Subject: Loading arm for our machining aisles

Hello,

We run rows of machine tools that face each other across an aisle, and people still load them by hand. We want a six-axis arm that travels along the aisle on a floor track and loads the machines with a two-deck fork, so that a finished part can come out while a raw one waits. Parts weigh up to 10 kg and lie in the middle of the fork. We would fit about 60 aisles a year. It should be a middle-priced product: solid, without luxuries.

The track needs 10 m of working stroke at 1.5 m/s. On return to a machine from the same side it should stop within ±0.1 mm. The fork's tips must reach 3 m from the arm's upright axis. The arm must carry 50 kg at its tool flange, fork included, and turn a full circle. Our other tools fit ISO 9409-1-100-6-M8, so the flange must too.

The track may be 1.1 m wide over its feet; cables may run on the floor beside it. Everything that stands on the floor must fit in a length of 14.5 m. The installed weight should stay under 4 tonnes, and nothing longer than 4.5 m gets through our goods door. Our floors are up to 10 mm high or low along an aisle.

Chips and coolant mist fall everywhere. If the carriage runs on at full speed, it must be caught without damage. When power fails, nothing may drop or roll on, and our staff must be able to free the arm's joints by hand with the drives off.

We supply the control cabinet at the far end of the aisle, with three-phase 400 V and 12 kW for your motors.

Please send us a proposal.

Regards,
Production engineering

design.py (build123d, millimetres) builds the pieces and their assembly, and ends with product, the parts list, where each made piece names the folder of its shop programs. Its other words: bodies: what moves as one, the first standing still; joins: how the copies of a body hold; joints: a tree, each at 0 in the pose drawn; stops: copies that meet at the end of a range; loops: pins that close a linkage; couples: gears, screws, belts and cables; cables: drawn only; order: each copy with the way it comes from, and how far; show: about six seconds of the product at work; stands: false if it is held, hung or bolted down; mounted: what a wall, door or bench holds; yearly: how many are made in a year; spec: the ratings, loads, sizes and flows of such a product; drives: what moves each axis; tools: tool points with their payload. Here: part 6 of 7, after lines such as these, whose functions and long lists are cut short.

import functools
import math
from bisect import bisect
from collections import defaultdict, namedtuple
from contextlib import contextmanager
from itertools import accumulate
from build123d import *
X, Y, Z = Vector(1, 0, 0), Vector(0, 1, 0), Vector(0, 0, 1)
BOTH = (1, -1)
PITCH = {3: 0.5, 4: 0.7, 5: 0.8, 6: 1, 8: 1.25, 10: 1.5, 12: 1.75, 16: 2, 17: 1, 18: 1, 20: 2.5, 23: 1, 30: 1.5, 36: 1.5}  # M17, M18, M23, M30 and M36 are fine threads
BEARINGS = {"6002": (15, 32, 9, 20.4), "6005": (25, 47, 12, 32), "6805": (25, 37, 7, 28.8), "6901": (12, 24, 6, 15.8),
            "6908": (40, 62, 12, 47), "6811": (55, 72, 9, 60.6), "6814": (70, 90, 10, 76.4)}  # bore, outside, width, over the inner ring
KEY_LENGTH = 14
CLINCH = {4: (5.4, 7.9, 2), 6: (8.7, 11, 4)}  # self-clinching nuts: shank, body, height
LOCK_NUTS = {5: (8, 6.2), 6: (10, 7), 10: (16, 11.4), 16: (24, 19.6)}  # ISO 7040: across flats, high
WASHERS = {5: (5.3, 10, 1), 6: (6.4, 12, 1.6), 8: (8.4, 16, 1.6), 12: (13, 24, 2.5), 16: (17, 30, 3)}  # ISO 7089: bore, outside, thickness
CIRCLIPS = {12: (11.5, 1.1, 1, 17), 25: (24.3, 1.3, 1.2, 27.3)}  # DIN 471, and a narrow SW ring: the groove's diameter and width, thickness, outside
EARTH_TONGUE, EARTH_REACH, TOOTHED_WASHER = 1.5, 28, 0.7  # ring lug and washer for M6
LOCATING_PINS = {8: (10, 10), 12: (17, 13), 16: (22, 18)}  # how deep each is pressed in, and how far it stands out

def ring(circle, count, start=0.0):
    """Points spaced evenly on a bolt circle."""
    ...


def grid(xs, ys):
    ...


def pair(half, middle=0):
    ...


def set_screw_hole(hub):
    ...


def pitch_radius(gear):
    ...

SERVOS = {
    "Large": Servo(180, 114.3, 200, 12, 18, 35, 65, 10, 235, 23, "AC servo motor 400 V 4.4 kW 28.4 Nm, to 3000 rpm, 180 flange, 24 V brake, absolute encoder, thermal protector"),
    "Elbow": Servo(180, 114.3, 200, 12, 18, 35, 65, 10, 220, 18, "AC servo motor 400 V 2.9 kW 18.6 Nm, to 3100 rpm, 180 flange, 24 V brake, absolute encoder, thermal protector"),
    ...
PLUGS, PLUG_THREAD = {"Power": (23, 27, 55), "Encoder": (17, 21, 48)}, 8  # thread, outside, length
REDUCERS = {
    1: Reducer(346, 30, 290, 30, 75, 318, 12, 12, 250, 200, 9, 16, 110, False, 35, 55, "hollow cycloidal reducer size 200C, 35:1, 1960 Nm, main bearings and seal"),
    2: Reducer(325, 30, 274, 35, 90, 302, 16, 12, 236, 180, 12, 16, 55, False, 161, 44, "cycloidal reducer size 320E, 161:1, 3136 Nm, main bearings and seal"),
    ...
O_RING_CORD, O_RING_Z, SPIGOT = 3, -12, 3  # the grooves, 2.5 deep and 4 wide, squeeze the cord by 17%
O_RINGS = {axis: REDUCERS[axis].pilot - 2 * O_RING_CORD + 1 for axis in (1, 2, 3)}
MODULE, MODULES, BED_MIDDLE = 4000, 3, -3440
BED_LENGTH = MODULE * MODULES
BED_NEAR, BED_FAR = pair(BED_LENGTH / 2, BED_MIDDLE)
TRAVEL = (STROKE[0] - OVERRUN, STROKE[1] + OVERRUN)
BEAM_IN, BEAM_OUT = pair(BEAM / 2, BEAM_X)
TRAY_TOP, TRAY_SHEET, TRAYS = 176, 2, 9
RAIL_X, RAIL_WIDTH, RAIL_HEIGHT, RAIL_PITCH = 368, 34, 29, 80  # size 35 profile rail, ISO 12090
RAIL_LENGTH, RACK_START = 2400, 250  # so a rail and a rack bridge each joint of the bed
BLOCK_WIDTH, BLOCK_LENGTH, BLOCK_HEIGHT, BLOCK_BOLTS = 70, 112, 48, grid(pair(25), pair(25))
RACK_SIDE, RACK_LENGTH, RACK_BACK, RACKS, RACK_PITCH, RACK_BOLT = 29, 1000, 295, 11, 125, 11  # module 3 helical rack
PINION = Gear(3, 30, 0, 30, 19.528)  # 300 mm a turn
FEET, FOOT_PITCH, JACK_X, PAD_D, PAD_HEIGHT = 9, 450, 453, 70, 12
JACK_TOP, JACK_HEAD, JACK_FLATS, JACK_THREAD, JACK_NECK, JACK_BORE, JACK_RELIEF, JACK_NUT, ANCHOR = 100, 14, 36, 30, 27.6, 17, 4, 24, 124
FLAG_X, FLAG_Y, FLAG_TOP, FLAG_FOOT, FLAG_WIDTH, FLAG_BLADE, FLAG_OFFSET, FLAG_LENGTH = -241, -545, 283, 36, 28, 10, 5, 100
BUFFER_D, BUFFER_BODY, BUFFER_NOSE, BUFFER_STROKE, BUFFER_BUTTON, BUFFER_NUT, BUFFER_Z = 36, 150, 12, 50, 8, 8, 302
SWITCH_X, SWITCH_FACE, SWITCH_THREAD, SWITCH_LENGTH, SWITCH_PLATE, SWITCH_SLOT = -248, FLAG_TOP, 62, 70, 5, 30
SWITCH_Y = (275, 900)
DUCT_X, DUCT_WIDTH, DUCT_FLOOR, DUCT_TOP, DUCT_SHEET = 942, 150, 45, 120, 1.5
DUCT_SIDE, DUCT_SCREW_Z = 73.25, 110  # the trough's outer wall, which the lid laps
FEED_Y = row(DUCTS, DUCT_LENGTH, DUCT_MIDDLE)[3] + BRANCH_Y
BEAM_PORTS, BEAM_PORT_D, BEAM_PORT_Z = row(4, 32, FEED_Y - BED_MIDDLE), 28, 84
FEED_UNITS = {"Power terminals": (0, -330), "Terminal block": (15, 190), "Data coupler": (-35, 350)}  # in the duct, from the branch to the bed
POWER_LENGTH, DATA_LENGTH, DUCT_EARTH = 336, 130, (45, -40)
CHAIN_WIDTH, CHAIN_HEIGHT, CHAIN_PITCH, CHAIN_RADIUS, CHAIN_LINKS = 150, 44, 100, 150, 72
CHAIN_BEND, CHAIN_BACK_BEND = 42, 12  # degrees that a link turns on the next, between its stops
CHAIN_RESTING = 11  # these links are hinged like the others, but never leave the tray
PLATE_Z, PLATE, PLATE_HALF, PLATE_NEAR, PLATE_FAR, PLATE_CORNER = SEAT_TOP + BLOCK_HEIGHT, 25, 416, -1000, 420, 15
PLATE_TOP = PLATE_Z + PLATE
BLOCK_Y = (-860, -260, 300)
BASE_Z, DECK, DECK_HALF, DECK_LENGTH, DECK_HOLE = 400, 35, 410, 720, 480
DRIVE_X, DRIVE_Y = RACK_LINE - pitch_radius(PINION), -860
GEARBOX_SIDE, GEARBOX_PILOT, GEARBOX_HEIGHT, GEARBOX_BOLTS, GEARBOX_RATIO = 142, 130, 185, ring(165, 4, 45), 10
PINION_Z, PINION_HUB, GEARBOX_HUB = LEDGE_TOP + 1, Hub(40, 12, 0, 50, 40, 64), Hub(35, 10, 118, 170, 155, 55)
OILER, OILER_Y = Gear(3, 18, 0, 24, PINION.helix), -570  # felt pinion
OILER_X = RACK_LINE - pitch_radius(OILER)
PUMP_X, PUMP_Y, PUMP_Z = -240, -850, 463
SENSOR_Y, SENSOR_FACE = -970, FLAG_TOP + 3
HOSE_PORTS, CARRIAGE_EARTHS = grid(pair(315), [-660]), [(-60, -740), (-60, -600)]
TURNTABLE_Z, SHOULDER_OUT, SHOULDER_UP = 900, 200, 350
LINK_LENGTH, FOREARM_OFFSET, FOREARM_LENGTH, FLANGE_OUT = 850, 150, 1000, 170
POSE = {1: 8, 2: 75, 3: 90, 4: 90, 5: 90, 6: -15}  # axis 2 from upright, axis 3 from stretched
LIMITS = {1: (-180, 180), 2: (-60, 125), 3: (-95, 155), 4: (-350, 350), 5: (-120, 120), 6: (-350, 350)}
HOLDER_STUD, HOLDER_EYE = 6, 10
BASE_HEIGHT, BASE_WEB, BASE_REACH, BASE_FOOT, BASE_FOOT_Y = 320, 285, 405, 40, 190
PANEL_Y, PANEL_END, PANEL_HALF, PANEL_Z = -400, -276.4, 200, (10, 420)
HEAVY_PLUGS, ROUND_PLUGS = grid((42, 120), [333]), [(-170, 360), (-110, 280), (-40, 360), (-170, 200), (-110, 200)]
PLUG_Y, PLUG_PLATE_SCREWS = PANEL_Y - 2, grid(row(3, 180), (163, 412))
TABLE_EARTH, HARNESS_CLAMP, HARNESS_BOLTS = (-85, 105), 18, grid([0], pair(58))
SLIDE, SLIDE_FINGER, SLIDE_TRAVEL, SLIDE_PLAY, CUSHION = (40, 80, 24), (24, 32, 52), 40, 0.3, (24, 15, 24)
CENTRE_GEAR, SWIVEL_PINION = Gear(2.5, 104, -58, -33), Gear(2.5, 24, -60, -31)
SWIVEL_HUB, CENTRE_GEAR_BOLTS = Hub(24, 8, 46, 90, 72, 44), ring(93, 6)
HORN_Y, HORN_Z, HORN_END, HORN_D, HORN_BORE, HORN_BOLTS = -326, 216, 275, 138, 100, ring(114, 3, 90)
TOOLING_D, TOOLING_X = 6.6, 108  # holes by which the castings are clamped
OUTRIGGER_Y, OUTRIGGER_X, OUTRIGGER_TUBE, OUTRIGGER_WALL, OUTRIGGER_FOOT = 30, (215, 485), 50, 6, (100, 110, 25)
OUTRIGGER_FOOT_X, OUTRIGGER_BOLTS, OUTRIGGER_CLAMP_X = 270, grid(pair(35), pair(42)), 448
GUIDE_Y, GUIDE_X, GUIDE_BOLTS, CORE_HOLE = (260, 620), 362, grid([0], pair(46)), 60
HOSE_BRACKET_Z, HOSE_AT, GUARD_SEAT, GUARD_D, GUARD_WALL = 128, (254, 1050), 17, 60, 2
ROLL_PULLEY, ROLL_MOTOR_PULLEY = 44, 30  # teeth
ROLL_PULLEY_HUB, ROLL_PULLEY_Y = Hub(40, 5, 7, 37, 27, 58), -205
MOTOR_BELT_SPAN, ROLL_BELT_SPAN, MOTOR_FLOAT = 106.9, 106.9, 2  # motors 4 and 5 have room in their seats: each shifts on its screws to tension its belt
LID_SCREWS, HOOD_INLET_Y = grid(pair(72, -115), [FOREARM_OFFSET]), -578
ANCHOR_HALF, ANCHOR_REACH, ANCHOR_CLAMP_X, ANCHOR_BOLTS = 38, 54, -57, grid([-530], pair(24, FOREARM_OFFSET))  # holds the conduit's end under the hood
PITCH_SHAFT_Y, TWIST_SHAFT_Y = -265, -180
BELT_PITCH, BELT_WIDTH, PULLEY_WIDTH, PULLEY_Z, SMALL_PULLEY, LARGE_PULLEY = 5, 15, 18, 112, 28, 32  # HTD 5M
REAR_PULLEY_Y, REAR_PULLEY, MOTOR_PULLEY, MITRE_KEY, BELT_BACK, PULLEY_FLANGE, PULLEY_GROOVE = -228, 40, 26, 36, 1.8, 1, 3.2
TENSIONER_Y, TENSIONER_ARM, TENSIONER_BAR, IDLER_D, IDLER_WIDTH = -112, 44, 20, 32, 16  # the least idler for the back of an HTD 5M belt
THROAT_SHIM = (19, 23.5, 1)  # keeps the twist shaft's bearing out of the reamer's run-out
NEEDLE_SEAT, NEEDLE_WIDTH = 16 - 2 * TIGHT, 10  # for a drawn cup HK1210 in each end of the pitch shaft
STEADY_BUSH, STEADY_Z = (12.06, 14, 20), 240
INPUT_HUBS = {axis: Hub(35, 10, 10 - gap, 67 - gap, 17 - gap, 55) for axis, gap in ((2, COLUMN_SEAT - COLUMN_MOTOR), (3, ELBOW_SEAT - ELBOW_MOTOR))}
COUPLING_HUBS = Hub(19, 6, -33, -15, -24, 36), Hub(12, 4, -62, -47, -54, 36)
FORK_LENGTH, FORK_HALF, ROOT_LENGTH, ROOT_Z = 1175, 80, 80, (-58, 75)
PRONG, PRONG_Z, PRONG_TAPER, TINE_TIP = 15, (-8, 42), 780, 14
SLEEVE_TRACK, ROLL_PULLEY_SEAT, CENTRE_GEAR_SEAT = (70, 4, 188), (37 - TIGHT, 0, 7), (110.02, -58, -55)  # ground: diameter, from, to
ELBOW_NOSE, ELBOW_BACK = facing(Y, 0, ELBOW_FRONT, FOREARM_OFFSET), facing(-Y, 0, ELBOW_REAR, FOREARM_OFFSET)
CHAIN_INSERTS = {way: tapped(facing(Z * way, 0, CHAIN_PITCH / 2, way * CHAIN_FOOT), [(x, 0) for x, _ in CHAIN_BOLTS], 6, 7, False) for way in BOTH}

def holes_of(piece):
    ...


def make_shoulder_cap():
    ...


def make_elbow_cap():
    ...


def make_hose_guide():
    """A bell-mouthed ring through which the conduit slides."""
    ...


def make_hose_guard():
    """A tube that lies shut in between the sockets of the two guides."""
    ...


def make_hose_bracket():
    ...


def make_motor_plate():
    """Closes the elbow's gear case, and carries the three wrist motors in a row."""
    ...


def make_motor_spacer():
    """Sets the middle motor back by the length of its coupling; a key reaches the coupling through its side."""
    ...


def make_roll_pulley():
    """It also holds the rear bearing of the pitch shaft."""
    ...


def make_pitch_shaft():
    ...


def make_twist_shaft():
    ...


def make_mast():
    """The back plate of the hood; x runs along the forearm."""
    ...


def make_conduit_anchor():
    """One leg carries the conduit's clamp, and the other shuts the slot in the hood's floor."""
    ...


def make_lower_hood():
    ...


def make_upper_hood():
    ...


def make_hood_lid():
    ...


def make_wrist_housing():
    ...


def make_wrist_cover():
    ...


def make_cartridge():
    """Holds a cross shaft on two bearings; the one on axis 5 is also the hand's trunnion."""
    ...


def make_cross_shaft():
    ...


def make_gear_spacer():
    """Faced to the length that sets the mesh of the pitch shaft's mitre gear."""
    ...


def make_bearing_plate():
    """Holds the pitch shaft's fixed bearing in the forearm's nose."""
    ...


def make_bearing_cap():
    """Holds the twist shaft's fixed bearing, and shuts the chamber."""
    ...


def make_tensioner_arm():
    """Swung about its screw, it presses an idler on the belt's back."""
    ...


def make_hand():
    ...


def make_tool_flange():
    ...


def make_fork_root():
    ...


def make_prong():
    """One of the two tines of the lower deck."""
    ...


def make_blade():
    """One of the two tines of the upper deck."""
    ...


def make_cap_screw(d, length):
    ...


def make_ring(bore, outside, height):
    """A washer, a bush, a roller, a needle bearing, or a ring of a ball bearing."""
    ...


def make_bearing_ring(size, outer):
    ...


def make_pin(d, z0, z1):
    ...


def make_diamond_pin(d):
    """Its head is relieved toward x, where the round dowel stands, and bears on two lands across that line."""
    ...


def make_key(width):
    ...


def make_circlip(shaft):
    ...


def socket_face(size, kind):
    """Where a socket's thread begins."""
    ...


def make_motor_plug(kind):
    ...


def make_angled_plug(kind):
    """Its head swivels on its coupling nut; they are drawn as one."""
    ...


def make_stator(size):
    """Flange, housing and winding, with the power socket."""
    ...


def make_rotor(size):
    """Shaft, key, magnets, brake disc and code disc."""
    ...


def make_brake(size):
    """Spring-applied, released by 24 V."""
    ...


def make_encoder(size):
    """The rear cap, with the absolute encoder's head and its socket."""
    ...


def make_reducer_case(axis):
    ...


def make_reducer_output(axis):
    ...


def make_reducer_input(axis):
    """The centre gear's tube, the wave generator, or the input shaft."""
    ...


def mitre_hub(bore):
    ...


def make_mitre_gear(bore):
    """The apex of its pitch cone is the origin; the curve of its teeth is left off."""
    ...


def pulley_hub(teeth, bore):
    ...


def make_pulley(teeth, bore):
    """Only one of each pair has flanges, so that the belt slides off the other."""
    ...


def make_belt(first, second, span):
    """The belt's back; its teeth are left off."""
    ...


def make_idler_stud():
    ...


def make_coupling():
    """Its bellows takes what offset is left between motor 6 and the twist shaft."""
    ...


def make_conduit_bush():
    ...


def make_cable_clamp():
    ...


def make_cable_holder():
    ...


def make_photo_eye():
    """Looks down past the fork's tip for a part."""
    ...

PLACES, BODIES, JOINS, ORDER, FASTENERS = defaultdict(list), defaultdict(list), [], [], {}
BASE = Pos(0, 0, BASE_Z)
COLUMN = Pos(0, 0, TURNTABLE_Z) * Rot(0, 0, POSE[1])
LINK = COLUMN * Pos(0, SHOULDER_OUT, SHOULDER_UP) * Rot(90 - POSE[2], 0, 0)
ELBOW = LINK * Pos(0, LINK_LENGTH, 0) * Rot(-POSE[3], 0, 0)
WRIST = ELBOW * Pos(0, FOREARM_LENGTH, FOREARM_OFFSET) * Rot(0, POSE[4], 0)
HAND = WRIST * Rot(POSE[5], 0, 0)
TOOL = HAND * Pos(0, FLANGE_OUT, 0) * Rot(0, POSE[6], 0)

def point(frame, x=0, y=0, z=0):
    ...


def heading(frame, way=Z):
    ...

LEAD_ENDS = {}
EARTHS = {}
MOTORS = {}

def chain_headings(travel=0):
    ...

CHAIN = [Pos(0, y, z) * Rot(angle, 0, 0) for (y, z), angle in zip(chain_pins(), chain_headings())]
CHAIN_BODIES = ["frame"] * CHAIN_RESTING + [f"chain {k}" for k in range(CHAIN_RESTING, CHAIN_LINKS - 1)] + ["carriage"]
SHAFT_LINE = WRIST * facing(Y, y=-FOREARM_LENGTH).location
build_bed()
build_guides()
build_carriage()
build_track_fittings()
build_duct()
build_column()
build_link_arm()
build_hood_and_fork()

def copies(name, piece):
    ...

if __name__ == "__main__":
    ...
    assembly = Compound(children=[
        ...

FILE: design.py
        *copies("Roll pulley", make_roll_pulley()),  # Roll pulley
        *copies("Bearing 6805 outer", make_bearing_ring("6805", outer=True)),  # Bearing 6805 outer
        *copies("Bearing 6805 inner", make_bearing_ring("6805", outer=False)),  # Bearing 6805 inner
        *copies("Motor plate", make_motor_plate()),  # Motor plate
        *copies("Roll stator", make_stator("Roll")),  # Roll stator
        *copies("Roll brake", make_brake("Roll")),  # Roll brake
        *copies("Roll encoder", make_encoder("Roll")),  # Roll encoder
        *copies("Roll rotor", make_rotor("Roll")),  # Roll rotor
        *copies("Wrist stator", make_stator("Wrist")),  # Wrist stator
        *copies("Wrist brake", make_brake("Wrist")),  # Wrist brake
        *copies("Wrist encoder", make_encoder("Wrist")),  # Wrist encoder
        *copies("Wrist rotor", make_rotor("Wrist")),  # Wrist rotor
        *copies("Pulley 30T 19", make_pulley(30, 19)),  # Pulley 30T 19
        *copies("Pulley 26T 19", make_pulley(26, 19)),  # Pulley 26T 19
        *copies("Motor spacer", make_motor_spacer()),  # Motor spacer
        *copies("Twist shaft", make_twist_shaft()),  # Twist shaft
        *copies("Key 4x14", make_key(4)),  # Key 4x14
        *copies("Coupling", make_coupling()),  # Coupling
        *copies("Cap screw M8x70", make_cap_screw(8, 70)),  # Cap screw M8x70
        *copies("Pitch shaft", make_pitch_shaft()),  # Pitch shaft
        *copies("Steady bush", make_ring(*STEADY_BUSH)),  # Steady bush
        *copies("Needle bearing", make_ring(12.03, 16, NEEDLE_WIDTH)),  # Needle bearing
        *copies("Pulley 40T 25", make_pulley(40, 25)),  # Pulley 40T 25
        *copies("Motor belt", make_belt(MOTOR_PULLEY, REAR_PULLEY, MOTOR_BELT_SPAN)),  # Motor belt
        *copies("Roll belt", make_belt(ROLL_MOTOR_PULLEY, ROLL_PULLEY, ROLL_BELT_SPAN)),  # Roll belt
        *copies("Cap screw M6x30", make_cap_screw(6, 30)),  # Cap screw M6x30
        *copies("Bearing 6005 outer", make_bearing_ring("6005", outer=True)),  # Bearing 6005 outer
        *copies("Bearing 6005 inner", make_bearing_ring("6005", outer=False)),  # Bearing 6005 inner
        *copies("Bearing plate", make_bearing_plate()),  # Bearing plate
        *copies("Gear spacer", make_gear_spacer()),  # Gear spacer
        *copies("Mitre gear 25", make_mitre_gear(25)),  # Mitre gear 25
        *copies("Circlip 25", make_circlip(25)),  # Circlip 25
        *copies("Circlip 12", make_circlip(12)),  # Circlip 12
        *copies("Mitre gear 12", make_mitre_gear(12)),  # Mitre gear 12
        *copies("Wrist housing", make_wrist_housing()),  # Wrist housing
        *copies("Washer M8", make_ring(*WASHERS[8])),  # Washer M8
        *copies("Washer M5", make_ring(*WASHERS[5])),  # Washer M5
        *copies("Bearing 6901 outer", make_bearing_ring("6901", outer=True)),  # Bearing 6901 outer
        *copies("Bearing 6901 inner", make_bearing_ring("6901", outer=False)),  # Bearing 6901 inner

        *copies("Throat shim", make_ring(*THROAT_SHIM)),  # Throat shim
        *copies("Bearing cap", make_bearing_cap()),  # Bearing cap
        *copies("Cap screw M4x16", make_cap_screw(4, 16)),  # Cap screw M4x16
        *copies("Hand", make_hand()),  # Hand
        *copies("Bearing 6814 outer", make_bearing_ring("6814", outer=True)),  # Bearing 6814 outer
        *copies("Bearing 6814 inner", make_bearing_ring("6814", outer=False)),  # Bearing 6814 inner
        *copies("Reducer 6 case", make_reducer_case(6)),  # Reducer 6 case
        *copies("Reducer 6 output", make_reducer_output(6)),  # Reducer 6 output
        *copies("Reducer 6 input", make_reducer_input(6)),  # Reducer 6 input
        *copies("Mitre gear 15", make_mitre_gear(15)),  # Mitre gear 15
        *copies("Reducer 5 case", make_reducer_case(5)),  # Reducer 5 case
        *copies("Reducer 5 output", make_reducer_output(5)),  # Reducer 5 output
        *copies("Reducer 5 input", make_reducer_input(5)),  # Reducer 5 input
        *copies("Tensioner arm", make_tensioner_arm()),  # Tensioner arm
        *copies("Idler stud", make_idler_stud()),  # Idler stud
        *copies("Idler roller", make_ring(10.06, IDLER_D, IDLER_WIDTH)),  # Idler roller
        *copies("Pulley 32T 15", make_pulley(32, 15)),  # Pulley 32T 15
        *copies("Cross shaft", make_cross_shaft()),  # Cross shaft
        *copies("Cartridge", make_cartridge()),  # Cartridge
        *copies("Pulley 28T 15", make_pulley(28, 15)),  # Pulley 28T 15
        *copies("Pitch belt", make_belt(LARGE_PULLEY, SMALL_PULLEY, -PITCH_SHAFT_Y)),  # Pitch belt
        *copies("Twist belt", make_belt(LARGE_PULLEY, SMALL_PULLEY, -TWIST_SHAFT_Y)),  # Twist belt
        *copies("Wrist cover", make_wrist_cover()),  # Wrist cover
        *copies("Cap screw M5x40", make_cap_screw(5, 40)),  # Cap screw M5x40
        *copies("Tool flange", make_tool_flange()),  # Tool flange
        *copies("Dowel 8x20", make_pin(8, 0, 20)),  # Dowel 8x20
        *copies("Diamond pin 8", make_diamond_pin(8)),  # Diamond pin 8
        *copies("Diamond pin 12", make_diamond_pin(12)),  # Diamond pin 12
        *copies("Diamond pin 16", make_diamond_pin(16)),  # Diamond pin 16
        *copies("Shoulder cap", make_shoulder_cap()),  # Shoulder cap
        *copies("Elbow cap", make_elbow_cap()),  # Elbow cap
        *copies("Hose bracket", make_hose_bracket()),  # Hose bracket
        *copies("Conduit bush", make_conduit_bush()),  # Conduit bush
        *copies("Hose guide", make_hose_guide()),  # Hose guide
        *copies("Hose guard", make_hose_guard()),  # Hose guard
        *copies("Mast", make_mast()),  # Mast
        *copies("Cap screw M5x12", make_cap_screw(5, 12)),  # Cap screw M5x12
        *copies("Cable clamp", make_cable_clamp()),  # Cable clamp
        *copies("Cap screw M5x35", make_cap_screw(5, 35)),  # Cap screw M5x35
        *copies("Encoder plug", make_motor_plug("Encoder")),  # Encoder plug
        *copies("Angled power plug", make_angled_plug("Power")),  # Angled power plug
        *copies("Angled encoder plug", make_angled_plug("Encoder")),  # Angled encoder plug
        *copies("Conduit anchor", make_conduit_anchor()),  # Conduit anchor
        *copies("Upper hood", make_upper_hood()),  # Upper hood
        *copies("Lower hood", make_lower_hood()),  # Lower hood
        *copies("Hood lid", make_hood_lid()),  # Hood lid
        *copies("Fork root", make_fork_root()),  # Fork root
        *copies("Prong", make_prong()),  # Prong
        *copies("Blade", make_blade()),  # Blade
        *copies("Photo eye", make_photo_eye()),  # Photo eye
        *copies("Cap screw M4x25", make_cap_screw(4, 25)),  # Cap screw M4x25
        *copies("Cable holder", make_cable_holder()),  # Cable holder
    ])


# ================================================================ the product
WHITE, ORANGE, BLACK, ZINC = "#dcdad4 paint", "#f26a14 paint", "#18181b paint", "zinc steel"
S235, DC01, GALVANISED, C45, ALLOY, CASE = "mild steel S235", "steel DC01", "galvanised steel DX51D", "steel C45", "alloy steel 42CrMo4", "case-hardening steel 16MnCr5"
IRON, A356, ALUMINIUM = "ductile iron", "aluminium A356", "aluminium 6061-T6"  # the foundry delivers A356 solution-treated and aged to T6
MADE = [
    (S235, WHITE, ["Beam", "Cross member", "Joint flange", "End plate", "Chain shelf", "Foot", "Carriage plate", "Riser", "Deck"]),
    (S235, "#8f8a70 paint", ["Rail seat"]),
    (DC01, WHITE, ["Guide cover", "Rack cover", "Tray", "Feed tray", "Glide rail", "Short glide rail"]),
    ("structural steel S355", WHITE, ["Cover bracket"]),
    ("structural steel S355", "blackened steel", ["End stop", "Stop housing"]),
    (S235, "blackened steel", ["Station flag", "Drive plate", "Adjuster"]),
    (S235, BLACK, ["Switch plate", "Pump stand", "Chain tower", "Outrigger", "Outrigger foot", "Hose bracket", "Shoulder cap"]),
    (S235, ORANGE, ["Elbow cap"]),
    (DC01, BLACK, ["Drum", "Rear drum", "Connector panel", "Plug plate", "Panel roof"]),
    (S235, ZINC, ["Floor pad", "Conduit anchor"]),
    (S235, "steel", ["Bearing plate"]),
    ("free-cutting steel 11SMnPb30", ZINC, ["Jack screw"]),
    ("ABS", "#d8d6d2 plastic", ["Glide strip", "Short glide strip"]),
    (GALVANISED, ZINC, ["Duct", "Duct tee", "Duct coupler", "Duct lid", "Branch", "Branch lid", "Duct foot", "Port blank"]),
    (C45, "steel", ["Rack", "Cable sleeve", "Cartridge", "Gear spacer"]),
    (C45, "blackened steel", ["Pinion washer", "Trailing stop", "Roll pulley", "Bearing cap", "Tool flange"]),
    (CASE, "steel", ["Track pinion", "Centre gear", "Swivel pinion"]),
    (ALLOY, "steel", ["Roll shaft", "Pitch shaft", "Cross shaft"]),
    ("bearing steel 100Cr6", "steel", ["Twist shaft"]),
    (IRON, ORANGE, ["Base", "Link arm"]),
    (A356, ORANGE, ["Column", "Elbow", "Forearm", "Wrist housing", "Wrist cover", "Hand"]),
    (A356, BLACK, ["Turntable"]),
    (ALUMINIUM, ORANGE, ["Motor plate"]),
    (ALUMINIUM, BLACK, ["Motor stool", "Motor spacer", "Mast", "Brake box lid"]),
    (ALUMINIUM, "aluminium", ["Hose guard", "Tensioner arm", "Fork root", "Prong", "Blade"]),
    ("PA12", "#18181b plastic", ["Pinion guard", "Horn cap", "Brake box", "Lower hood", "Upper hood"]),
    ("PA12", "#7b7577 plastic", ["Hood lid"]),
    ("FR4", "green plastic", ["Brake board"]),
]


def thread(d, z0, z1, male=False, pitch=None):
    return [{"male": male, "d": d, "pitch": pitch or PITCH[d], "from": [0, 0, z0], "to": [0, 0, z1]}]


def threads(holes):
    return [{"male": False, "d": h.d, "pitch": PITCH[h.d], "from": list(h.at), "to": list(h.at + h.along * h.depth)} for h in holes if h.kind == "tapped"]


def bought(name, finish, grams, tappings=None, material="steel"):
    return {"bought": name, "finish": finish, "material": material, "grams": round(grams, 1), **({"threads": tappings} if tappings else {})}


def pieces():
    out = {}
    own = {"Jack screw": thread(JACK_THREAD, PAD_HEIGHT, JACK_TOP - JACK_HEAD - JACK_RELIEF, True), "Swivel pinion": threads(set_screw_hole(SWIVEL_HUB)),
           "Roll pulley": threads(set_screw_hole(ROLL_PULLEY_HUB))}
    for material, finish, names in MADE:
        for name in names:
            folder = name.lower().replace(" ", "_")
            tappings = own.get(name) or threads(holes_of(folder))
            out[name] = {"folder": folder, "material": material, "finish": finish, **({"threads": tappings} if tappings else {})}
    standards = {"Cap": "ISO4762 M", "Button": "ISO7380 M", "Set": "ISO4026 M", "Tapping": "TAPPING "}
    out.update({name: {"bought": f"{standards[kind]}{d}x{length}"} for name, (kind, d, length) in FASTENERS.items()})
    out.update({name: {"bought": name.replace("Dowel", "ISO2338")} for name in PLACES if name.startswith("Dowel")})
    out.update({f"Diamond pin {d}": bought(f"diamond locating pin {d}x{sum(lengths)}, hardened and ground, with press-fit shank", "steel", d * d * sum(lengths) / 200)
                for d, lengths in LOCATING_PINS.items()})
    out.update({f"Key {w}x{KEY_LENGTH}": bought(f"parallel key DIN 6885 A {w}x{w}x{KEY_LENGTH}", "steel", w / 2) for w in (4, 5)})
    for size, (bore, outside, width, _) in BEARINGS.items():
        unit = {"bought": f"BEARING {size}"} if bore <= 25 else bought(f"ball bearing {size}-2RS {bore}x{outside}x{width}", "steel", (outside ** 2 - bore ** 2) * width / 600)
        out.update({f"Bearing {size} {part}": unit for part in ("outer", "inner")})
    for size, unit in SERVOS.items():
        sockets = {part: [{**thread(PLUGS[kind][0], 0, 0, True)[0], "from": list(face.origin), "to": list(face.offset(PLUG_THREAD).origin)}]
                   for part, kind in zip(("stator", "encoder"), PLUGS) for face in [socket_face(size, kind)]}
        for part, share, finish in (("stator", 560, BLACK), ("rotor", 250, "steel"), ("brake", 150, BLACK), ("encoder", 40, BLACK)):
            out[f"{size} {part}"] = bought(unit.name, finish, share * unit.kg, sockets.get(part))
    for (kind, (d, _, _)), form in grid(PLUGS.items(), ("", "angled ")):
        name = f"{form}{kind.lower()} plug"
        out[name.capitalize()] = bought(f"keyed, screened {name} M{d}", BLACK, 2 * d, thread(d, 0, PLUG_THREAD), "zinc")
    out.update({f"Circlip {d}": {**bought(name, "blackened steel", 0.8), "flexible": True} for d, name in zip(CIRCLIPS, ("circlip DIN 471 12x1", "snap ring SW 25"))})
    out.update({f"Washer M{d}": {"bought": f"ISO7089 M{d}"} for d in WASHERS})
    for axis, unit in REDUCERS.items():
        inputs = set_screw_hole(INPUT_HUBS[axis]) if axis in INPUT_HUBS else holes_of(f"input_{axis}")
        inner = {2: 25, 5: 50}.get(axis, 80)
        for part, share, holes in (("case", 420, []), ("output", 580 - inner, holes_of(f"output_{axis}")), ("input", inner, inputs)):
            out[f"Reducer {axis} {part}"] = bought(unit.name, "blackened steel" if part == "case" else "steel", share * unit.kg, threads(holes))
    out.update({f"O-ring {bore}": {"bought": f"ORING {bore}x{O_RING_CORD}"} for bore in (*O_RINGS.values(), SLEEVE_TRACK[0])})
    out.update({f"Lock nut M{d}": {"bought": f"ISO7040 M{d}"} for d in LOCK_NUTS})
    out.update({f"Clinch nut M{d}": {"bought": f"CLINCH M{d}"} for d in CLINCH})
    for bore in (12, 15, 25):
        out[f"Mitre gear {bore}"] = bought(f"hardened and ground zerol mitre gear m2.5 z24, bore {bore}", "steel", 260, threads(set_screw_hole(mitre_hub(bore))))
    for teeth, bore in ((SMALL_PULLEY, 15), (LARGE_PULLEY, 15), (MOTOR_PULLEY, 19), (ROLL_MOTOR_PULLEY, 19), (REAR_PULLEY, 25)):
        out[f"Pulley {teeth}T {bore}"] = bought(f"timing pulley HTD 5M, {teeth} teeth, bore {bore}", "aluminium", 120 if teeth == REAR_PULLEY else 75, threads(set_screw_hole(pulley_hub(teeth, bore))), "aluminium")
    guide, chain = "linear guide size 35, rail and slim ball blocks", "energy chain 150 x 44, pitch 100, with end brackets that have threaded steel inserts"
    idler, absorber = f"belt idler {IDLER_D} x {IDLER_WIDTH} with sealed needle bearing, on an M8 stud", "hydraulic safety shock absorber M36x1.5, stroke 50, 1200 J"
    gearbox, oiler, pump = "planetary gearbox size 142, 10:1, 450 Nm, under 5 arcmin", "felt lubrication pinion m3 z18 on its axle", "oil pump 24 V 30 W, 1.5 l, with level switch"
    out.update({
        "Nut M8": {"bought": "ISO4032 M8"},
        "Toothed washer": bought("toothed lock washer DIN 6797 A 6.4", ZINC, 0.3), "Spacer sleeve": bought("spacer sleeve 6.4x9x3", ZINC, 1),
        "Harness clamp": bought("flanged cable clamp 56, with rubber insert", "aluminium", 95, material="aluminium"),
        "Anchor": {"bought": f"ROD M16x{ANCHOR}"},  # its bonded end in the floor is left off
        "Jack nut": bought("nut DIN 934 M30x1.5", ZINC, 215, thread(JACK_THREAD, 0, JACK_NUT)),
        "Rail": bought(guide, "dark steel", 6.3 * RAIL_LENGTH), "Guide block": bought(guide, "steel", 1600, threads(holes_of("guide_block"))),
        "Chain link": bought(chain, "#202024 plastic", 230, material="PA6-GF30"),
        **{name: bought(chain, "#202024 plastic", 300, threads(CHAIN_INSERTS[way]), "PA6-GF30") for name, way in zip(("Chain end", "Moving chain end"), BOTH)},
        "Gearbox": bought(gearbox, "aluminium", 11000, threads(holes_of("gearbox"))),
        "Gearbox shaft": bought(gearbox, "steel", 5500, threads(holes_of("gearbox_shaft"))), "Gearbox input": bought(gearbox, "steel", 900, threads(set_screw_hole(GEARBOX_HUB))),
        "Oiler axle": bought(oiler, "steel", 130, thread(10, PLATE_Z - PINION_Z - 3, PLATE_TOP - PINION_Z + 9, True)),
        "Oiler pinion": bought(oiler, "#c8b060 plastic", 25, material="felt"),
        "Oil pump": bought(pump, "black plastic", 1800, material="ABS"), "Oil tank": bought(pump, "#e0a020 plastic", 1500, material="PC"),
        "Oil distributor": bought("metering oil distributor, 7 outlets", "aluminium", 170, material="aluminium"),
        "Buffer": bought(absorber, "blackened steel", 620, thread(BUFFER_D, BUFFER_NOSE - BUFFER_BODY, BUFFER_NOSE, True)), "Buffer plunger": bought(absorber, "steel", 80),
        "Buffer nut": bought("thin nut M36x1.5", "blackened steel", 30, thread(BUFFER_D, 0, BUFFER_NUT)),
        "Stop pad": bought("polyurethane block buffer 60 x 36 x 30, 92 Shore A, cast on a steel plate", "black rubber", 140),
        "Stop cushion": bought("polyurethane pad 24 x 24 x 15, 92 Shore A", "black rubber", 11, material="rubber"),
        "Cable holder": bought("cable holder with a rubber-lined swivel clamp 5, M5 stud", "black plastic", 5, thread(5, 0, -HOLDER_STUD, True)),
        "Proximity switch": bought("inductive proximity sensor M18, 24 V, range 8 mm", "chrome", 60, thread(18, 0, SWITCH_THREAD, True), "brass"),
        "Switch nut": bought("thin nut M18x1", "chrome", 8, thread(18, 0, 4), "brass"),
        "Oil seal 70": bought("radial shaft seal 70x90x10 NBR", "black rubber", 35, material="rubber NBR"),
        "Oil seal 55": bought("radial shaft seal 55x72x8 NBR", "black rubber", 22, material="rubber NBR"),
        "Needle bearing": bought("drawn cup needle bearing HK1210", "steel", 5),
        "Steady bush": bought("oil-filled sintered bronze bush 12x14x20", "bronze", 6, material="sintered bronze"),
        "Idler stud": bought(idler, "steel", 15, thread(8, 0, -12, True)), "Idler roller": bought(idler, "steel", 90),
        **{f"Blanking plug {d}": bought(f"ribbed blanking plug for a hole of {d}", "black rubber", d / 5, material="rubber NBR") for d in (TOOLING_D, 10)},
        "Lead-through": bought("ribbed cable grommet 28 x 24, 30 long", "black rubber", 6, material="rubber NBR"),
        "Gland": bought("cable gland M16x1.5 for cables of 5 to 10", "grey plastic", 8, thread(16, -9, 0, True, 1.5), "PA6"),
        "Gland nut": bought("thin nut M16x1.5", "grey plastic", 2, thread(16, 0, 5, pitch=1.5), "PA6"),
        "Cable clamp": bought("cable clamp with rubber insert", "black plastic", 15, material="PA6"),
        "Earth lug": bought("earth ring lug M6, 10 mm2", "zinc steel", 6, material="copper"),
        "Pilot light": bought("pilot light 16 mm, green LED", "green plastic", 12, thread(16, -28, 0, True, 1), "brass"),
        "Coupling": bought("keyed metal bellows coupling 19 to 12, 15 Nm", "steel", 160, threads([h for hub in COUPLING_HUBS for h in set_screw_hole(hub)])),
        "Throat shim": bought("shim for a ball bearing's outer ring, 19 x 23.5 x 1", "steel", 1.2),
        **{f"{name} belt": bought(f"grease-proof polyurethane timing belt HTD {length}-5M-{BELT_WIDTH}", "black rubber", length / 18, material="rubber")
           for name, length in (("Motor", 380), ("Roll", 400), ("Pitch", 680), ("Twist", 510))},
        "Heavy plug": bought("heavy-duty connector size 24B, 500 V 35 A, keyed", "#c9cbc8 paint", 750, material="aluminium"),
        "Round plug": bought("circular bulkhead connector with keyed plug", "chrome", 130, thread(20, -16, 0, True, 1.5), "brass"),
        "Plug nut": bought("thin nut M20x1.5", "chrome", 12, thread(20, 0, 5, pitch=1.5), "brass"),
        "Push button": bought("push button 16 mm with guard collar, momentary, 24 V 3 A", "chrome", 24, thread(16, -28, 0, True, 1), "brass"),
        "Key switch": bought("key switch 16 mm, spring return to off, 24 V 5 A", "chrome", 30, thread(16, -28, 0, True, 1), "brass"),
        "Brake battery": bought("NiMH battery pack 24 V 0.8 Ah, with charger for a 24 V supply", "black plastic", 300, material="ABS"),
        "Button nut": bought("thin nut M16x1", "chrome", 4, thread(16, 0, 4, pitch=1), "brass"),
        "Conduit clamp": bought("ribbed conduit clamp NW29 with strain relief star", "black plastic", 220, material="PA6"),
        "Hose guide": bought("conduit guide NW29 with bell mouths", "black plastic", 330, material="PA6"),
        "Grommet": bought("cable grommet 28 x 24", "black rubber", 2, material="rubber"),
        "Conduit bush": bought("conduit bush NW29", "black rubber", 35, material="rubber"),
        "Power terminals": bought("finger-safe terminals 800 V 41 A on a rail: 28 of 6 mm2, 14 for brakes, 3 for earths of 10 mm2, and screen clamps", "grey plastic", 900, material="PA6"),
        "Data coupler": bought("screened signal connector size 16B, 72 poles, keyed, in a metal housing", "#c9cbc8 paint", 550, material="aluminium"),
        "Terminal block": bought("three-tier terminal block 500 V 24 A, 60 poles, with partition and screen clamps, on its foot", "grey plastic", 380, material="PA6"),
        "Photo eye": bought("photoelectric sensor 24 V with bracket", "black plastic", 70, material="ABS"),
    })
    return out


def hinge(name, on, frame, axis, moves=None, **more):
    return {"name": name, "type": "hinge", "on": on, "moves": moves or name, "at": point(frame), "axis": heading(frame, axis), **more}


def chain_bends(travel=0):
    """The angle at each pin, by the number of the link that follows it."""
    angles = chain_headings(travel)
    return {k: angles[k] - angles[k - 1] for k in range(CHAIN_RESTING, CHAIN_LINKS - 1)}


def joints():
    axes = [("carriage", "column", COLUMN, Z), ("column", "link arm", LINK, -X), ("link arm", "elbow", ELBOW, -X),
            ("elbow", "forearm", ELBOW * ELBOW_NOSE.location, Z), ("forearm", "hand", WRIST, X), ("hand", "flange", TOOL, Y)]
    return [
        {"name": "track", "type": "slide", "on": "frame", "moves": "carriage", "at": [0, 0, PLATE_Z], "axis": [0, 1, 0], "range": list(TRAVEL)},
        *(hinge(f"axis {n}", on, frame, axis, moves, range=[a - POSE[n] for a in LIMITS[n]]) for n, (on, moves, frame, axis) in enumerate(axes, 1)),
        hinge("track pinion", "carriage", PLACES["Track pinion"][0], Z), hinge("track rotor", "carriage", MOTORS[7][1], Z),
        {"name": "trailing stop", "type": "slide", "on": "column", "moves": "trailing stop", "at": point(PLACES["Trailing stop"][0]), "axis": heading(COLUMN, Y), "range": list(pair(SLIDE_TRAVEL))},  # it lies free until the base's dog drags it along
        hinge("oiler", "carriage", PLACES["Oiler pinion"][0], Z),
        hinge("centre gear", "column", COLUMN, Z), hinge("swivel rotor", "column", MOTORS[1][1], Z),
        hinge("shoulder rotor", "column", MOTORS[2][1], Z), hinge("elbow rotor", "elbow", MOTORS[3][1], Z),
        hinge("roll shaft", "elbow", SHAFT_LINE, Z), hinge("roll rotor", "elbow", MOTORS[4][1], -Z),
        hinge("pitch input", "forearm", WRIST, X), hinge("pitch cross", "forearm", WRIST * Pos(0, PITCH_SHAFT_Y, 0), X),
        hinge("pitch shaft", "forearm", SHAFT_LINE, Z), hinge("pitch rotor", "elbow", MOTORS[5][1], -Z),
        hinge("twist input", "hand", HAND, Y), hinge("twist idler", "hand", WRIST, X),
        hinge("twist cross", "forearm", WRIST * Pos(0, TWIST_SHAFT_Y, 0), X), hinge("twist shaft", "forearm", SHAFT_LINE, Z),
        *(hinge(f"{name} roller", "forearm", place, Z) for name, place in zip(("pitch", "twist"), PLACES["Idler roller"])),
        *(hinge(f"chain {k}", CHAIN_BODIES[k - 1], CHAIN[k], X, range=[round(a - bend, 2) for a in (-CHAIN_BEND, CHAIN_BACK_BEND * (k > CHAIN_RESTING))], limp=True)
          for k, bend in chain_bends().items()),
    ]


def couples():
    def geared(follows, drive, ratio, first, second, **more):
        return {"follows": follows, "drive": drive, "ratio": ratio, "between": [first, second], **more}

    def reduced(follows, axis, ratio):
        return geared(follows, f"axis {axis}", ratio, f"Reducer {axis} input-1", f"Reducer {axis} output-1", unit=True)

    def belted(follows, drive, first, second, belt):
        return {"follows": follows, "drive": drive, "between": [f"Pulley {first}", f"Pulley {second}"], "belt": f"{belt} belt-1"}

    rack = f"Rack-{int((DRIVE_Y - BED_NEAR - RACK_START) // RACK_LENGTH) + 1}"
    return [
        geared("track pinion", "track", -math.degrees(1 / pitch_radius(PINION)), "Track pinion-1", rack),
        geared("oiler", "track", -math.degrees(1 / pitch_radius(OILER)), "Oiler pinion-1", rack),
        geared("track rotor", "track pinion", GEARBOX_RATIO, "Gearbox input-1", "Gearbox shaft-1", unit=True),
        reduced("centre gear", 1, -REDUCERS[1].ratio),
        geared("swivel rotor", "centre gear", -CENTRE_GEAR.teeth / SWIVEL_PINION.teeth, "Swivel pinion-1", "Centre gear-1"),
        reduced("shoulder rotor", 2, REDUCERS[2].ratio), reduced("elbow rotor", 3, -REDUCERS[3].ratio),
        reduced("roll shaft", 4, -REDUCERS[4].ratio), {"follows": "roll rotor", "drive": "roll shaft", "between": ["Pulley 30T 19-1", "Roll pulley-1"], "belt": "Roll belt-1"},
        reduced("pitch input", 5, REDUCERS[5].ratio), belted("pitch cross", "pitch input", "28T 15-1", "32T 15-1", "Pitch"),
        geared("pitch shaft", "pitch cross", -1, "Mitre gear 25-1", "Mitre gear 15-2"), belted("pitch rotor", "pitch shaft", "26T 19-1", "40T 25-1", "Motor"),
        reduced("twist input", 6, -REDUCERS[6].ratio), geared("twist idler", "twist input", -1, "Mitre gear 15-4", "Mitre gear 15-1"),
        belted("twist cross", "twist idler", "28T 15-2", "32T 15-2", "Twist"), geared("twist shaft", "twist cross", 1, "Mitre gear 12-1", "Mitre gear 15-3"),
    ]


def drives():
    """Rated torque is the motor's times the ratio, less the gearing's loss (5% on the track, 22 to 35% in the arm), and no more than the reducer bears.
    Stretched level with 50 kg at the flange, axis 2 holds 2820 Nm, nine tenths of its rating.
    The peaks are the drives' current limits."""
    ratings = {7: (5600, 9000, 1500), 1: (1580, 3900, 140), 2: (3130, 7800, 110), 3: (1560, 3900, 140), 4: (245, 520, 250), 5: (245, 560, 250), 6: (120, 280, 320)}
    return [{"joint": f"axis {n}" if n < 7 else "track", "by": list(MOTORS[n][2:]), "rated": rated, "peak": peak, "speed": speed, "brake": True,
             **({"with": "axis 4"} if n in (5, 6) else {})} for n, (rated, peak, speed) in ratings.items()]


def show():
    rest, moves = chain_bends(), []

    def move(seconds, travel, angles, **more):
        headings = chain_headings(travel)
        free = [min(rest, key=lambda k: abs(headings[k] - angle)) for angle in (20, 140)]
        chain = {f"chain {k}": round(bend - rest[k], 3) for k, bend in chain_bends(travel).items() if k not in free}
        moves.append({"move": {"track": travel, **{f"axis {n}": round(a - POSE[n], 2) for n, a in enumerate(angles, 1)}, **chain}, "seconds": seconds, **more})

    carry, offer = (8, -20, 95, 90, 90, 15), (-90, -5, 125, 180, 30, -180)
    move(1.2, 0, carry)
    for k in range(1, 21):
        move(0.11, -CHAIN_PITCH * k, [a + (b - a) * k / 20 for a, b in zip(carry, offer)], steady=True)
    move(1.0, -2000, (-90, 40, 72, 180, 22, -180))
    move(0.5, -2000, (-90, 38, 68, 180, 16, -180))
    move(1.1, -2000, offer)
    return moves


# ---------------------------------------------------------------- cables
WORLD, GREEN_YELLOW = Location(), "#7a9a20 plastic"


def via(body, frame, *points):
    """Way points (x, y, z), or (x, y, z, heading), given in a frame."""
    return [(body, Vector(point(frame, *p[:3])), Vector(heading(frame, p[3])) if p[3:] else None) for p in points]


def cable(d, *legs, finish="black rubber"):
    """Where no heading is given, the cable follows the circle through a point and its neighbours."""
    points, through = [p for leg in legs for p in leg], []
    for (_, a, _), (body, b, way), (_, c, _) in zip(points[:1] + points, points, points[1:] + points[-1:]):
        way = (b - a) * (c - b).length ** 2 + (c - b) * (b - a).length ** 2 if way is None else way
        through.append([body, [round(v, 2) for v in b], [round(v, 4) for v in way.normalized()]])
    return {"d": d, "finish": finish, "through": through}


def to_plug(axis, encoder):
    return via(*LEAD_ENDS[axis, encoder])


def at_feed(name, x, z):
    """The end of a unit in the duct that looks to the branch, for a lead that leaves it."""
    (u, v), length = FEED_UNITS[name], {"Power terminals": POWER_LENGTH, "Data coupler": DATA_LENGTH}.get(name, 84)
    way = -math.copysign(1, v)
    return via("frame", WORLD, (DUCT_X + u + x, FEED_Y + v + way * length / 2, z, Y * way))


def from_duct(port, z=0):
    """From the duct's terminals, along the branch and through a port of the beam: the arm's motors, the track's, signals, data."""
    y, (name, x) = BED_MIDDLE + BEAM_PORTS[port], (("Power terminals", -6), ("Power terminals", 14), ("Terminal block", 5), ("Data coupler", 4))[port]
    bend = abs(FEED_UNITS[name][0] + x + DUCT_SIDE)
    (_, start, way), = at_feed(name, x, BEAM_PORT_Z + z)
    return via("frame", Pos(0, 0, start.Z), (start.X, start.Y, 0, way), (start.X, y - way.Y * bend, 0, way), (DUCT_X - DUCT_SIDE, y, 0, -X), (BEAM_OUT + 30, y, 0, -X), (BEAM_IN, y, 0, -X))


def at_lug(name, way=1):
    """The mouth of an earth lug, for a lead that leaves it or arrives."""
    return via(*EARTHS[name], (EARTH_REACH, 0, 4, X * way))


def through_chain(port, x, z=0):
    """A loop under the tray, up through its window, and along one lane of the chain."""
    r, y = (BEAM_IN - x) / 3, BED_MIDDLE + BEAM_PORTS[port]
    loop = via("frame", WORLD, (x + 2 * r, y + r, BEAM_PORT_Z, Y), (x + r, y + 2 * r, 92, Z / 6 - X), (x, y + r, 130, Z / 2 - Y))
    links = [p for body, place in zip(CHAIN_BODIES, CHAIN) for p in via(body, place, (x, CHAIN_PITCH / 2, 0, Y))]
    return from_duct(port, z) + loop + via("frame", CHAIN[0], (x, 0, 0, Y)) + links + via("carriage", CHAIN[-1], (x, CHAIN_PITCH + 25, 0, Y))


def to_round_plug(k):
    return via("carriage", BASE, (ROUND_PLUGS[k][0], PLUG_Y - 58, ROUND_PLUGS[k][1], Y))


def track_cables():
    def on(*points):
        return via("carriage", WORLD, *points)

    def to_heavy_plug(k):
        x, z = HEAVY_PLUGS[k]
        return on((x - 8, -600, 490)) + via("carriage", BASE, (x, PLUG_Y - 62, z - 84, Z))

    out = [cable(16, through_chain(1, -50, -3.5), on((-45, -895, 545), (-15, -865, 610)), to_plug(7, False)),
           cable(10, through_chain(2, -10), on((-20, -800, 490), (-90, -620, 620)), to_round_plug(1)),
           cable(12, through_chain(3, 10), to_heavy_plug(0)), cable(22, through_chain(0, 42), to_heavy_plug(1)),
           cable(8, [(body, p, -way) for body, p, way in to_plug(7, True)], on((5, -800, 690), (-40, -620, 670)), to_round_plug(2)),
           cable(7, on((PUMP_X + 53, PUMP_Y - 55, 660, X), (-125, -800, 620), (-160, -620, 660)), to_round_plug(0)),
           cable(5, on((PUMP_X + 53, PUMP_Y - 55, 520, X), (-135, -800, 500), (-165, -620, 520)), to_round_plug(3)),
           cable(5, on((FLAG_X, SENSOR_Y, SENSOR_FACE + SWITCH_LENGTH, Z), (-190, -960, 410), (-100, -800, 460)), to_round_plug(4)),
           cable(6, on((PUMP_X + 53, PUMP_Y - 85, 625, X), (PUMP_X + 78, PUMP_Y - 85, 590, -Z), (PUMP_X + 70, PUMP_Y - 85, 470, -Z), (PUMP_X + 20, PUMP_Y - 65, 412),
                       (PUMP_X - 14, PUMP_Y - 20, 408, Y)), finish="white plastic")]
    for k, (side, y) in enumerate(grid(BOTH, BLOCK_Y) + [(0, OILER_Y)]):
        lane, z, (x, port) = -145 + 5 * k, 380 + 9 * k, HOSE_PORTS[side > 0]
        hose = on((PUMP_X + 8, PUMP_Y - 10, z, X), (-170, PUMP_Y - 10, z, X), (lane, -810, z - 10), (lane, -720, 345, Y))
        if side:  # over the plate, clear of the flags and switches that pass under it, and down to the end of a guide block
            way, dy = math.copysign(1, y - port), 6 * (k // 2 - 1)
            end, inlet, low = y - way * BLOCK_LENGTH / 2, side * (RAIL_X - 28), PLATE_Z - 20 + dy
            hose += on((lane + 60 * side, port + dy, 338, X * side), (x - 20 * side, port + dy, 338, X * side), (x, port + dy, PLATE_TOP + 4, -Z), (x, port + dy, PLATE_Z + 4, -Z),
                       (x, port + dy + 24 * way, low, Y * way), (x, end - 80 * way, low, Y * way), (inlet, end, low, Y * way))
        else:
            hose += on((0, -620, 350), (OILER_X - 35, y, 365, X), (OILER_X, y, PLATE_TOP + 12, -Z))
        out.append(cable(4, hose, finish="white plastic"))
    for k, (way, y) in enumerate(grid(BOTH, SWITCH_Y)):
        end, start, (x, z) = BED_MIDDLE + way * (BED_LENGTH / 2 - y), -3300 + way * (30 - 4 * k), ((-262.4, 212.6), (-257.5, 199))[k // 2]  # in the corner under the left seat
        lead = [(body, p + (Y if along == -X else -X) * pair(5.6)[k // 2], along) for body, p, along in from_duct(2, 5.6 * way)]
        out.append(cable(5, lead, via("frame", WORLD, (130, start, 84 + 24 * way), (-95, start, 135), (-145, start, TRAY_TOP), (-200, start, 200, -X),
                         (x, start + 60 * way, z, Y * way), (x, end - 110 * way, z, Y * way), (SWITCH_X - 2, end - 70 * way, 196), (SWITCH_X, end - 25 * way, 188, Y * way), (SWITCH_X, end, SWITCH_FACE - SWITCH_LENGTH, Z))))
    bonds = [at_feed("Power terminals", 20, 60) + at_lug("duct", -1),
             at_feed("Power terminals", 5, 60) + via("frame", WORLD, (DUCT_X - DUCT_SIDE, FEED_Y + 32, 64, -X), (BEAM_OUT + 26, FEED_Y + 58, 102, -X), (BEAM_OUT + 4, FEED_Y + 58, 124, Z)) + at_lug("bed", -1),
             through_chain(1, -30, 8.5) + on((-45, -880, 440), (-60, -815, 330)) + at_lug("carriage", -1), at_lug("to arm") + on((-60, -470, 345), (-60, -408, 425)) + at_lug("arm", -1)]
    for k in range(MODULES - 1):
        bonds.append(at_lug((k, 1)) + via("frame", WORLD, (-BEAM_OUT - 5, BED_NEAR + (k + 1) * MODULE, 100, -Y)) + at_lug((k, -1), -1))
    return out + [cable(6, bond, finish=GREEN_YELLOW) for bond in bonds]


def up_the_base(plug, lane):
    """From the back of a plug, down into the base, and up one lane of the hollow axis 1."""
    x, y = ring(38, 9)[lane]
    if plug in HEAVY_PLUGS:
        start = [(plug[0] + x / 2, PLUG_Y + 16, plug[1] - 55, -Z), (plug[0] / 2 + x, PANEL_Y + 22, 150 + y, -Z)]
    else:
        start = [(plug[0], PLUG_Y + 16, plug[1], Y), (plug[0] + 5, PANEL_Y + 50, plug[1] - 36, -Z), (x - 45, PANEL_Y + 28, 130 + y)]
    return via("carriage", BASE, *start, (start[-1][0] * 0.8, -310, 62 + y), (x, -130, 75), (x, y, BASE_WEB - 30, Z), (x, y, TURNTABLE_Z - BASE_Z - 30, Z)) + via("column", Pos(0, 0, TURNTABLE_Z), (x, y, HARNESS_CLAMP - 4, Z))


def along_conduit(side=0):
    """From the horn's cap by the outrigger and the link arm's guides, and in a free arch to its clamp in the hood. It slides in
    the guides and the bush; the loop under the link arm pays out the 330 mm that axes 2 and 3 draw at most."""
    points = (via("column", COLUMN, (HORN_END + 27, HORN_Y, HORN_Z - 50, -Z), (385, -190, 22), (OUTRIGGER_CLAMP_X, OUTRIGGER_Y - 25, 4, Y), (OUTRIGGER_CLAMP_X, OUTRIGGER_Y + 25, 4, Y))
              + via("link arm", LINK, (455, 20, -130), (GUIDE_X, GUIDE_Y[0] - 20, 0, Y), (GUIDE_X, GUIDE_Y[1] + 20, 0, Y), (362, 790, -130, -Z), (320, 920, -260, Y - X / 2), (HOSE_AT[0] + 10, HOSE_AT[1], -130, Z), (*HOSE_AT, 112, Z), (*HOSE_AT, 150, Z))
              + via("elbow", ELBOW, (290, -330, 180), (360, -500, 162, -Y), (250, -606, 152, -X), (25, HOOD_INLET_Y, FOREARM_OFFSET, -X), (ANCHOR_CLAMP_X - 20, HOOD_INLET_Y, FOREARM_OFFSET, -X)))
    return [(body, p + Vector(heading(COLUMN, Y if body == "elbow" else X)) * side, way) for body, p, way in points]

def to_photo_eye():
    """A spring-coiled lead, clamped on each link: axes 4 and 6 wind one turn into or out of a coil, and axis 5 swings a loop."""
    bodies = {name: body for body, names in BODIES.items() for name in names}
    held = [via(bodies[f"Cable holder-{k}"], place, *((x, 0, HOLDER_EYE, X) for x in pair(8))) for k, place in enumerate(PLACES["Cable holder"], 1)]
    roll = [(x, 310 + 12 * k, FOREARM_OFFSET + z) for k, (x, z) in enumerate(ring(200, 4, 225) * 6)]
    twist = [(x, 131 + 1.5 * k, z) for k, (x, z) in enumerate(ring(164, 4, 255) * 5)]
    return (held[0] + held[1] + via("elbow", ELBOW, *roll) + held[2] + via("forearm", WRIST, (-60, -270, -108), (-145, -185, -65)) + held[3]
            + via("hand", HAND, (-190, -10, -40), (-130, -10, -140), (-55, 40, -95)) + held[4] + via("hand", HAND, *twist)
            + via("flange", TOOL, (-40, -8, -80), (70, -6, -85), (122, 30, -15)) + sum(held[5:], []) + via("flange", TOOL, (FORK_HALF + PRONG + HOLDER_EYE, FORK_LENGTH - 40, 35, Y)))
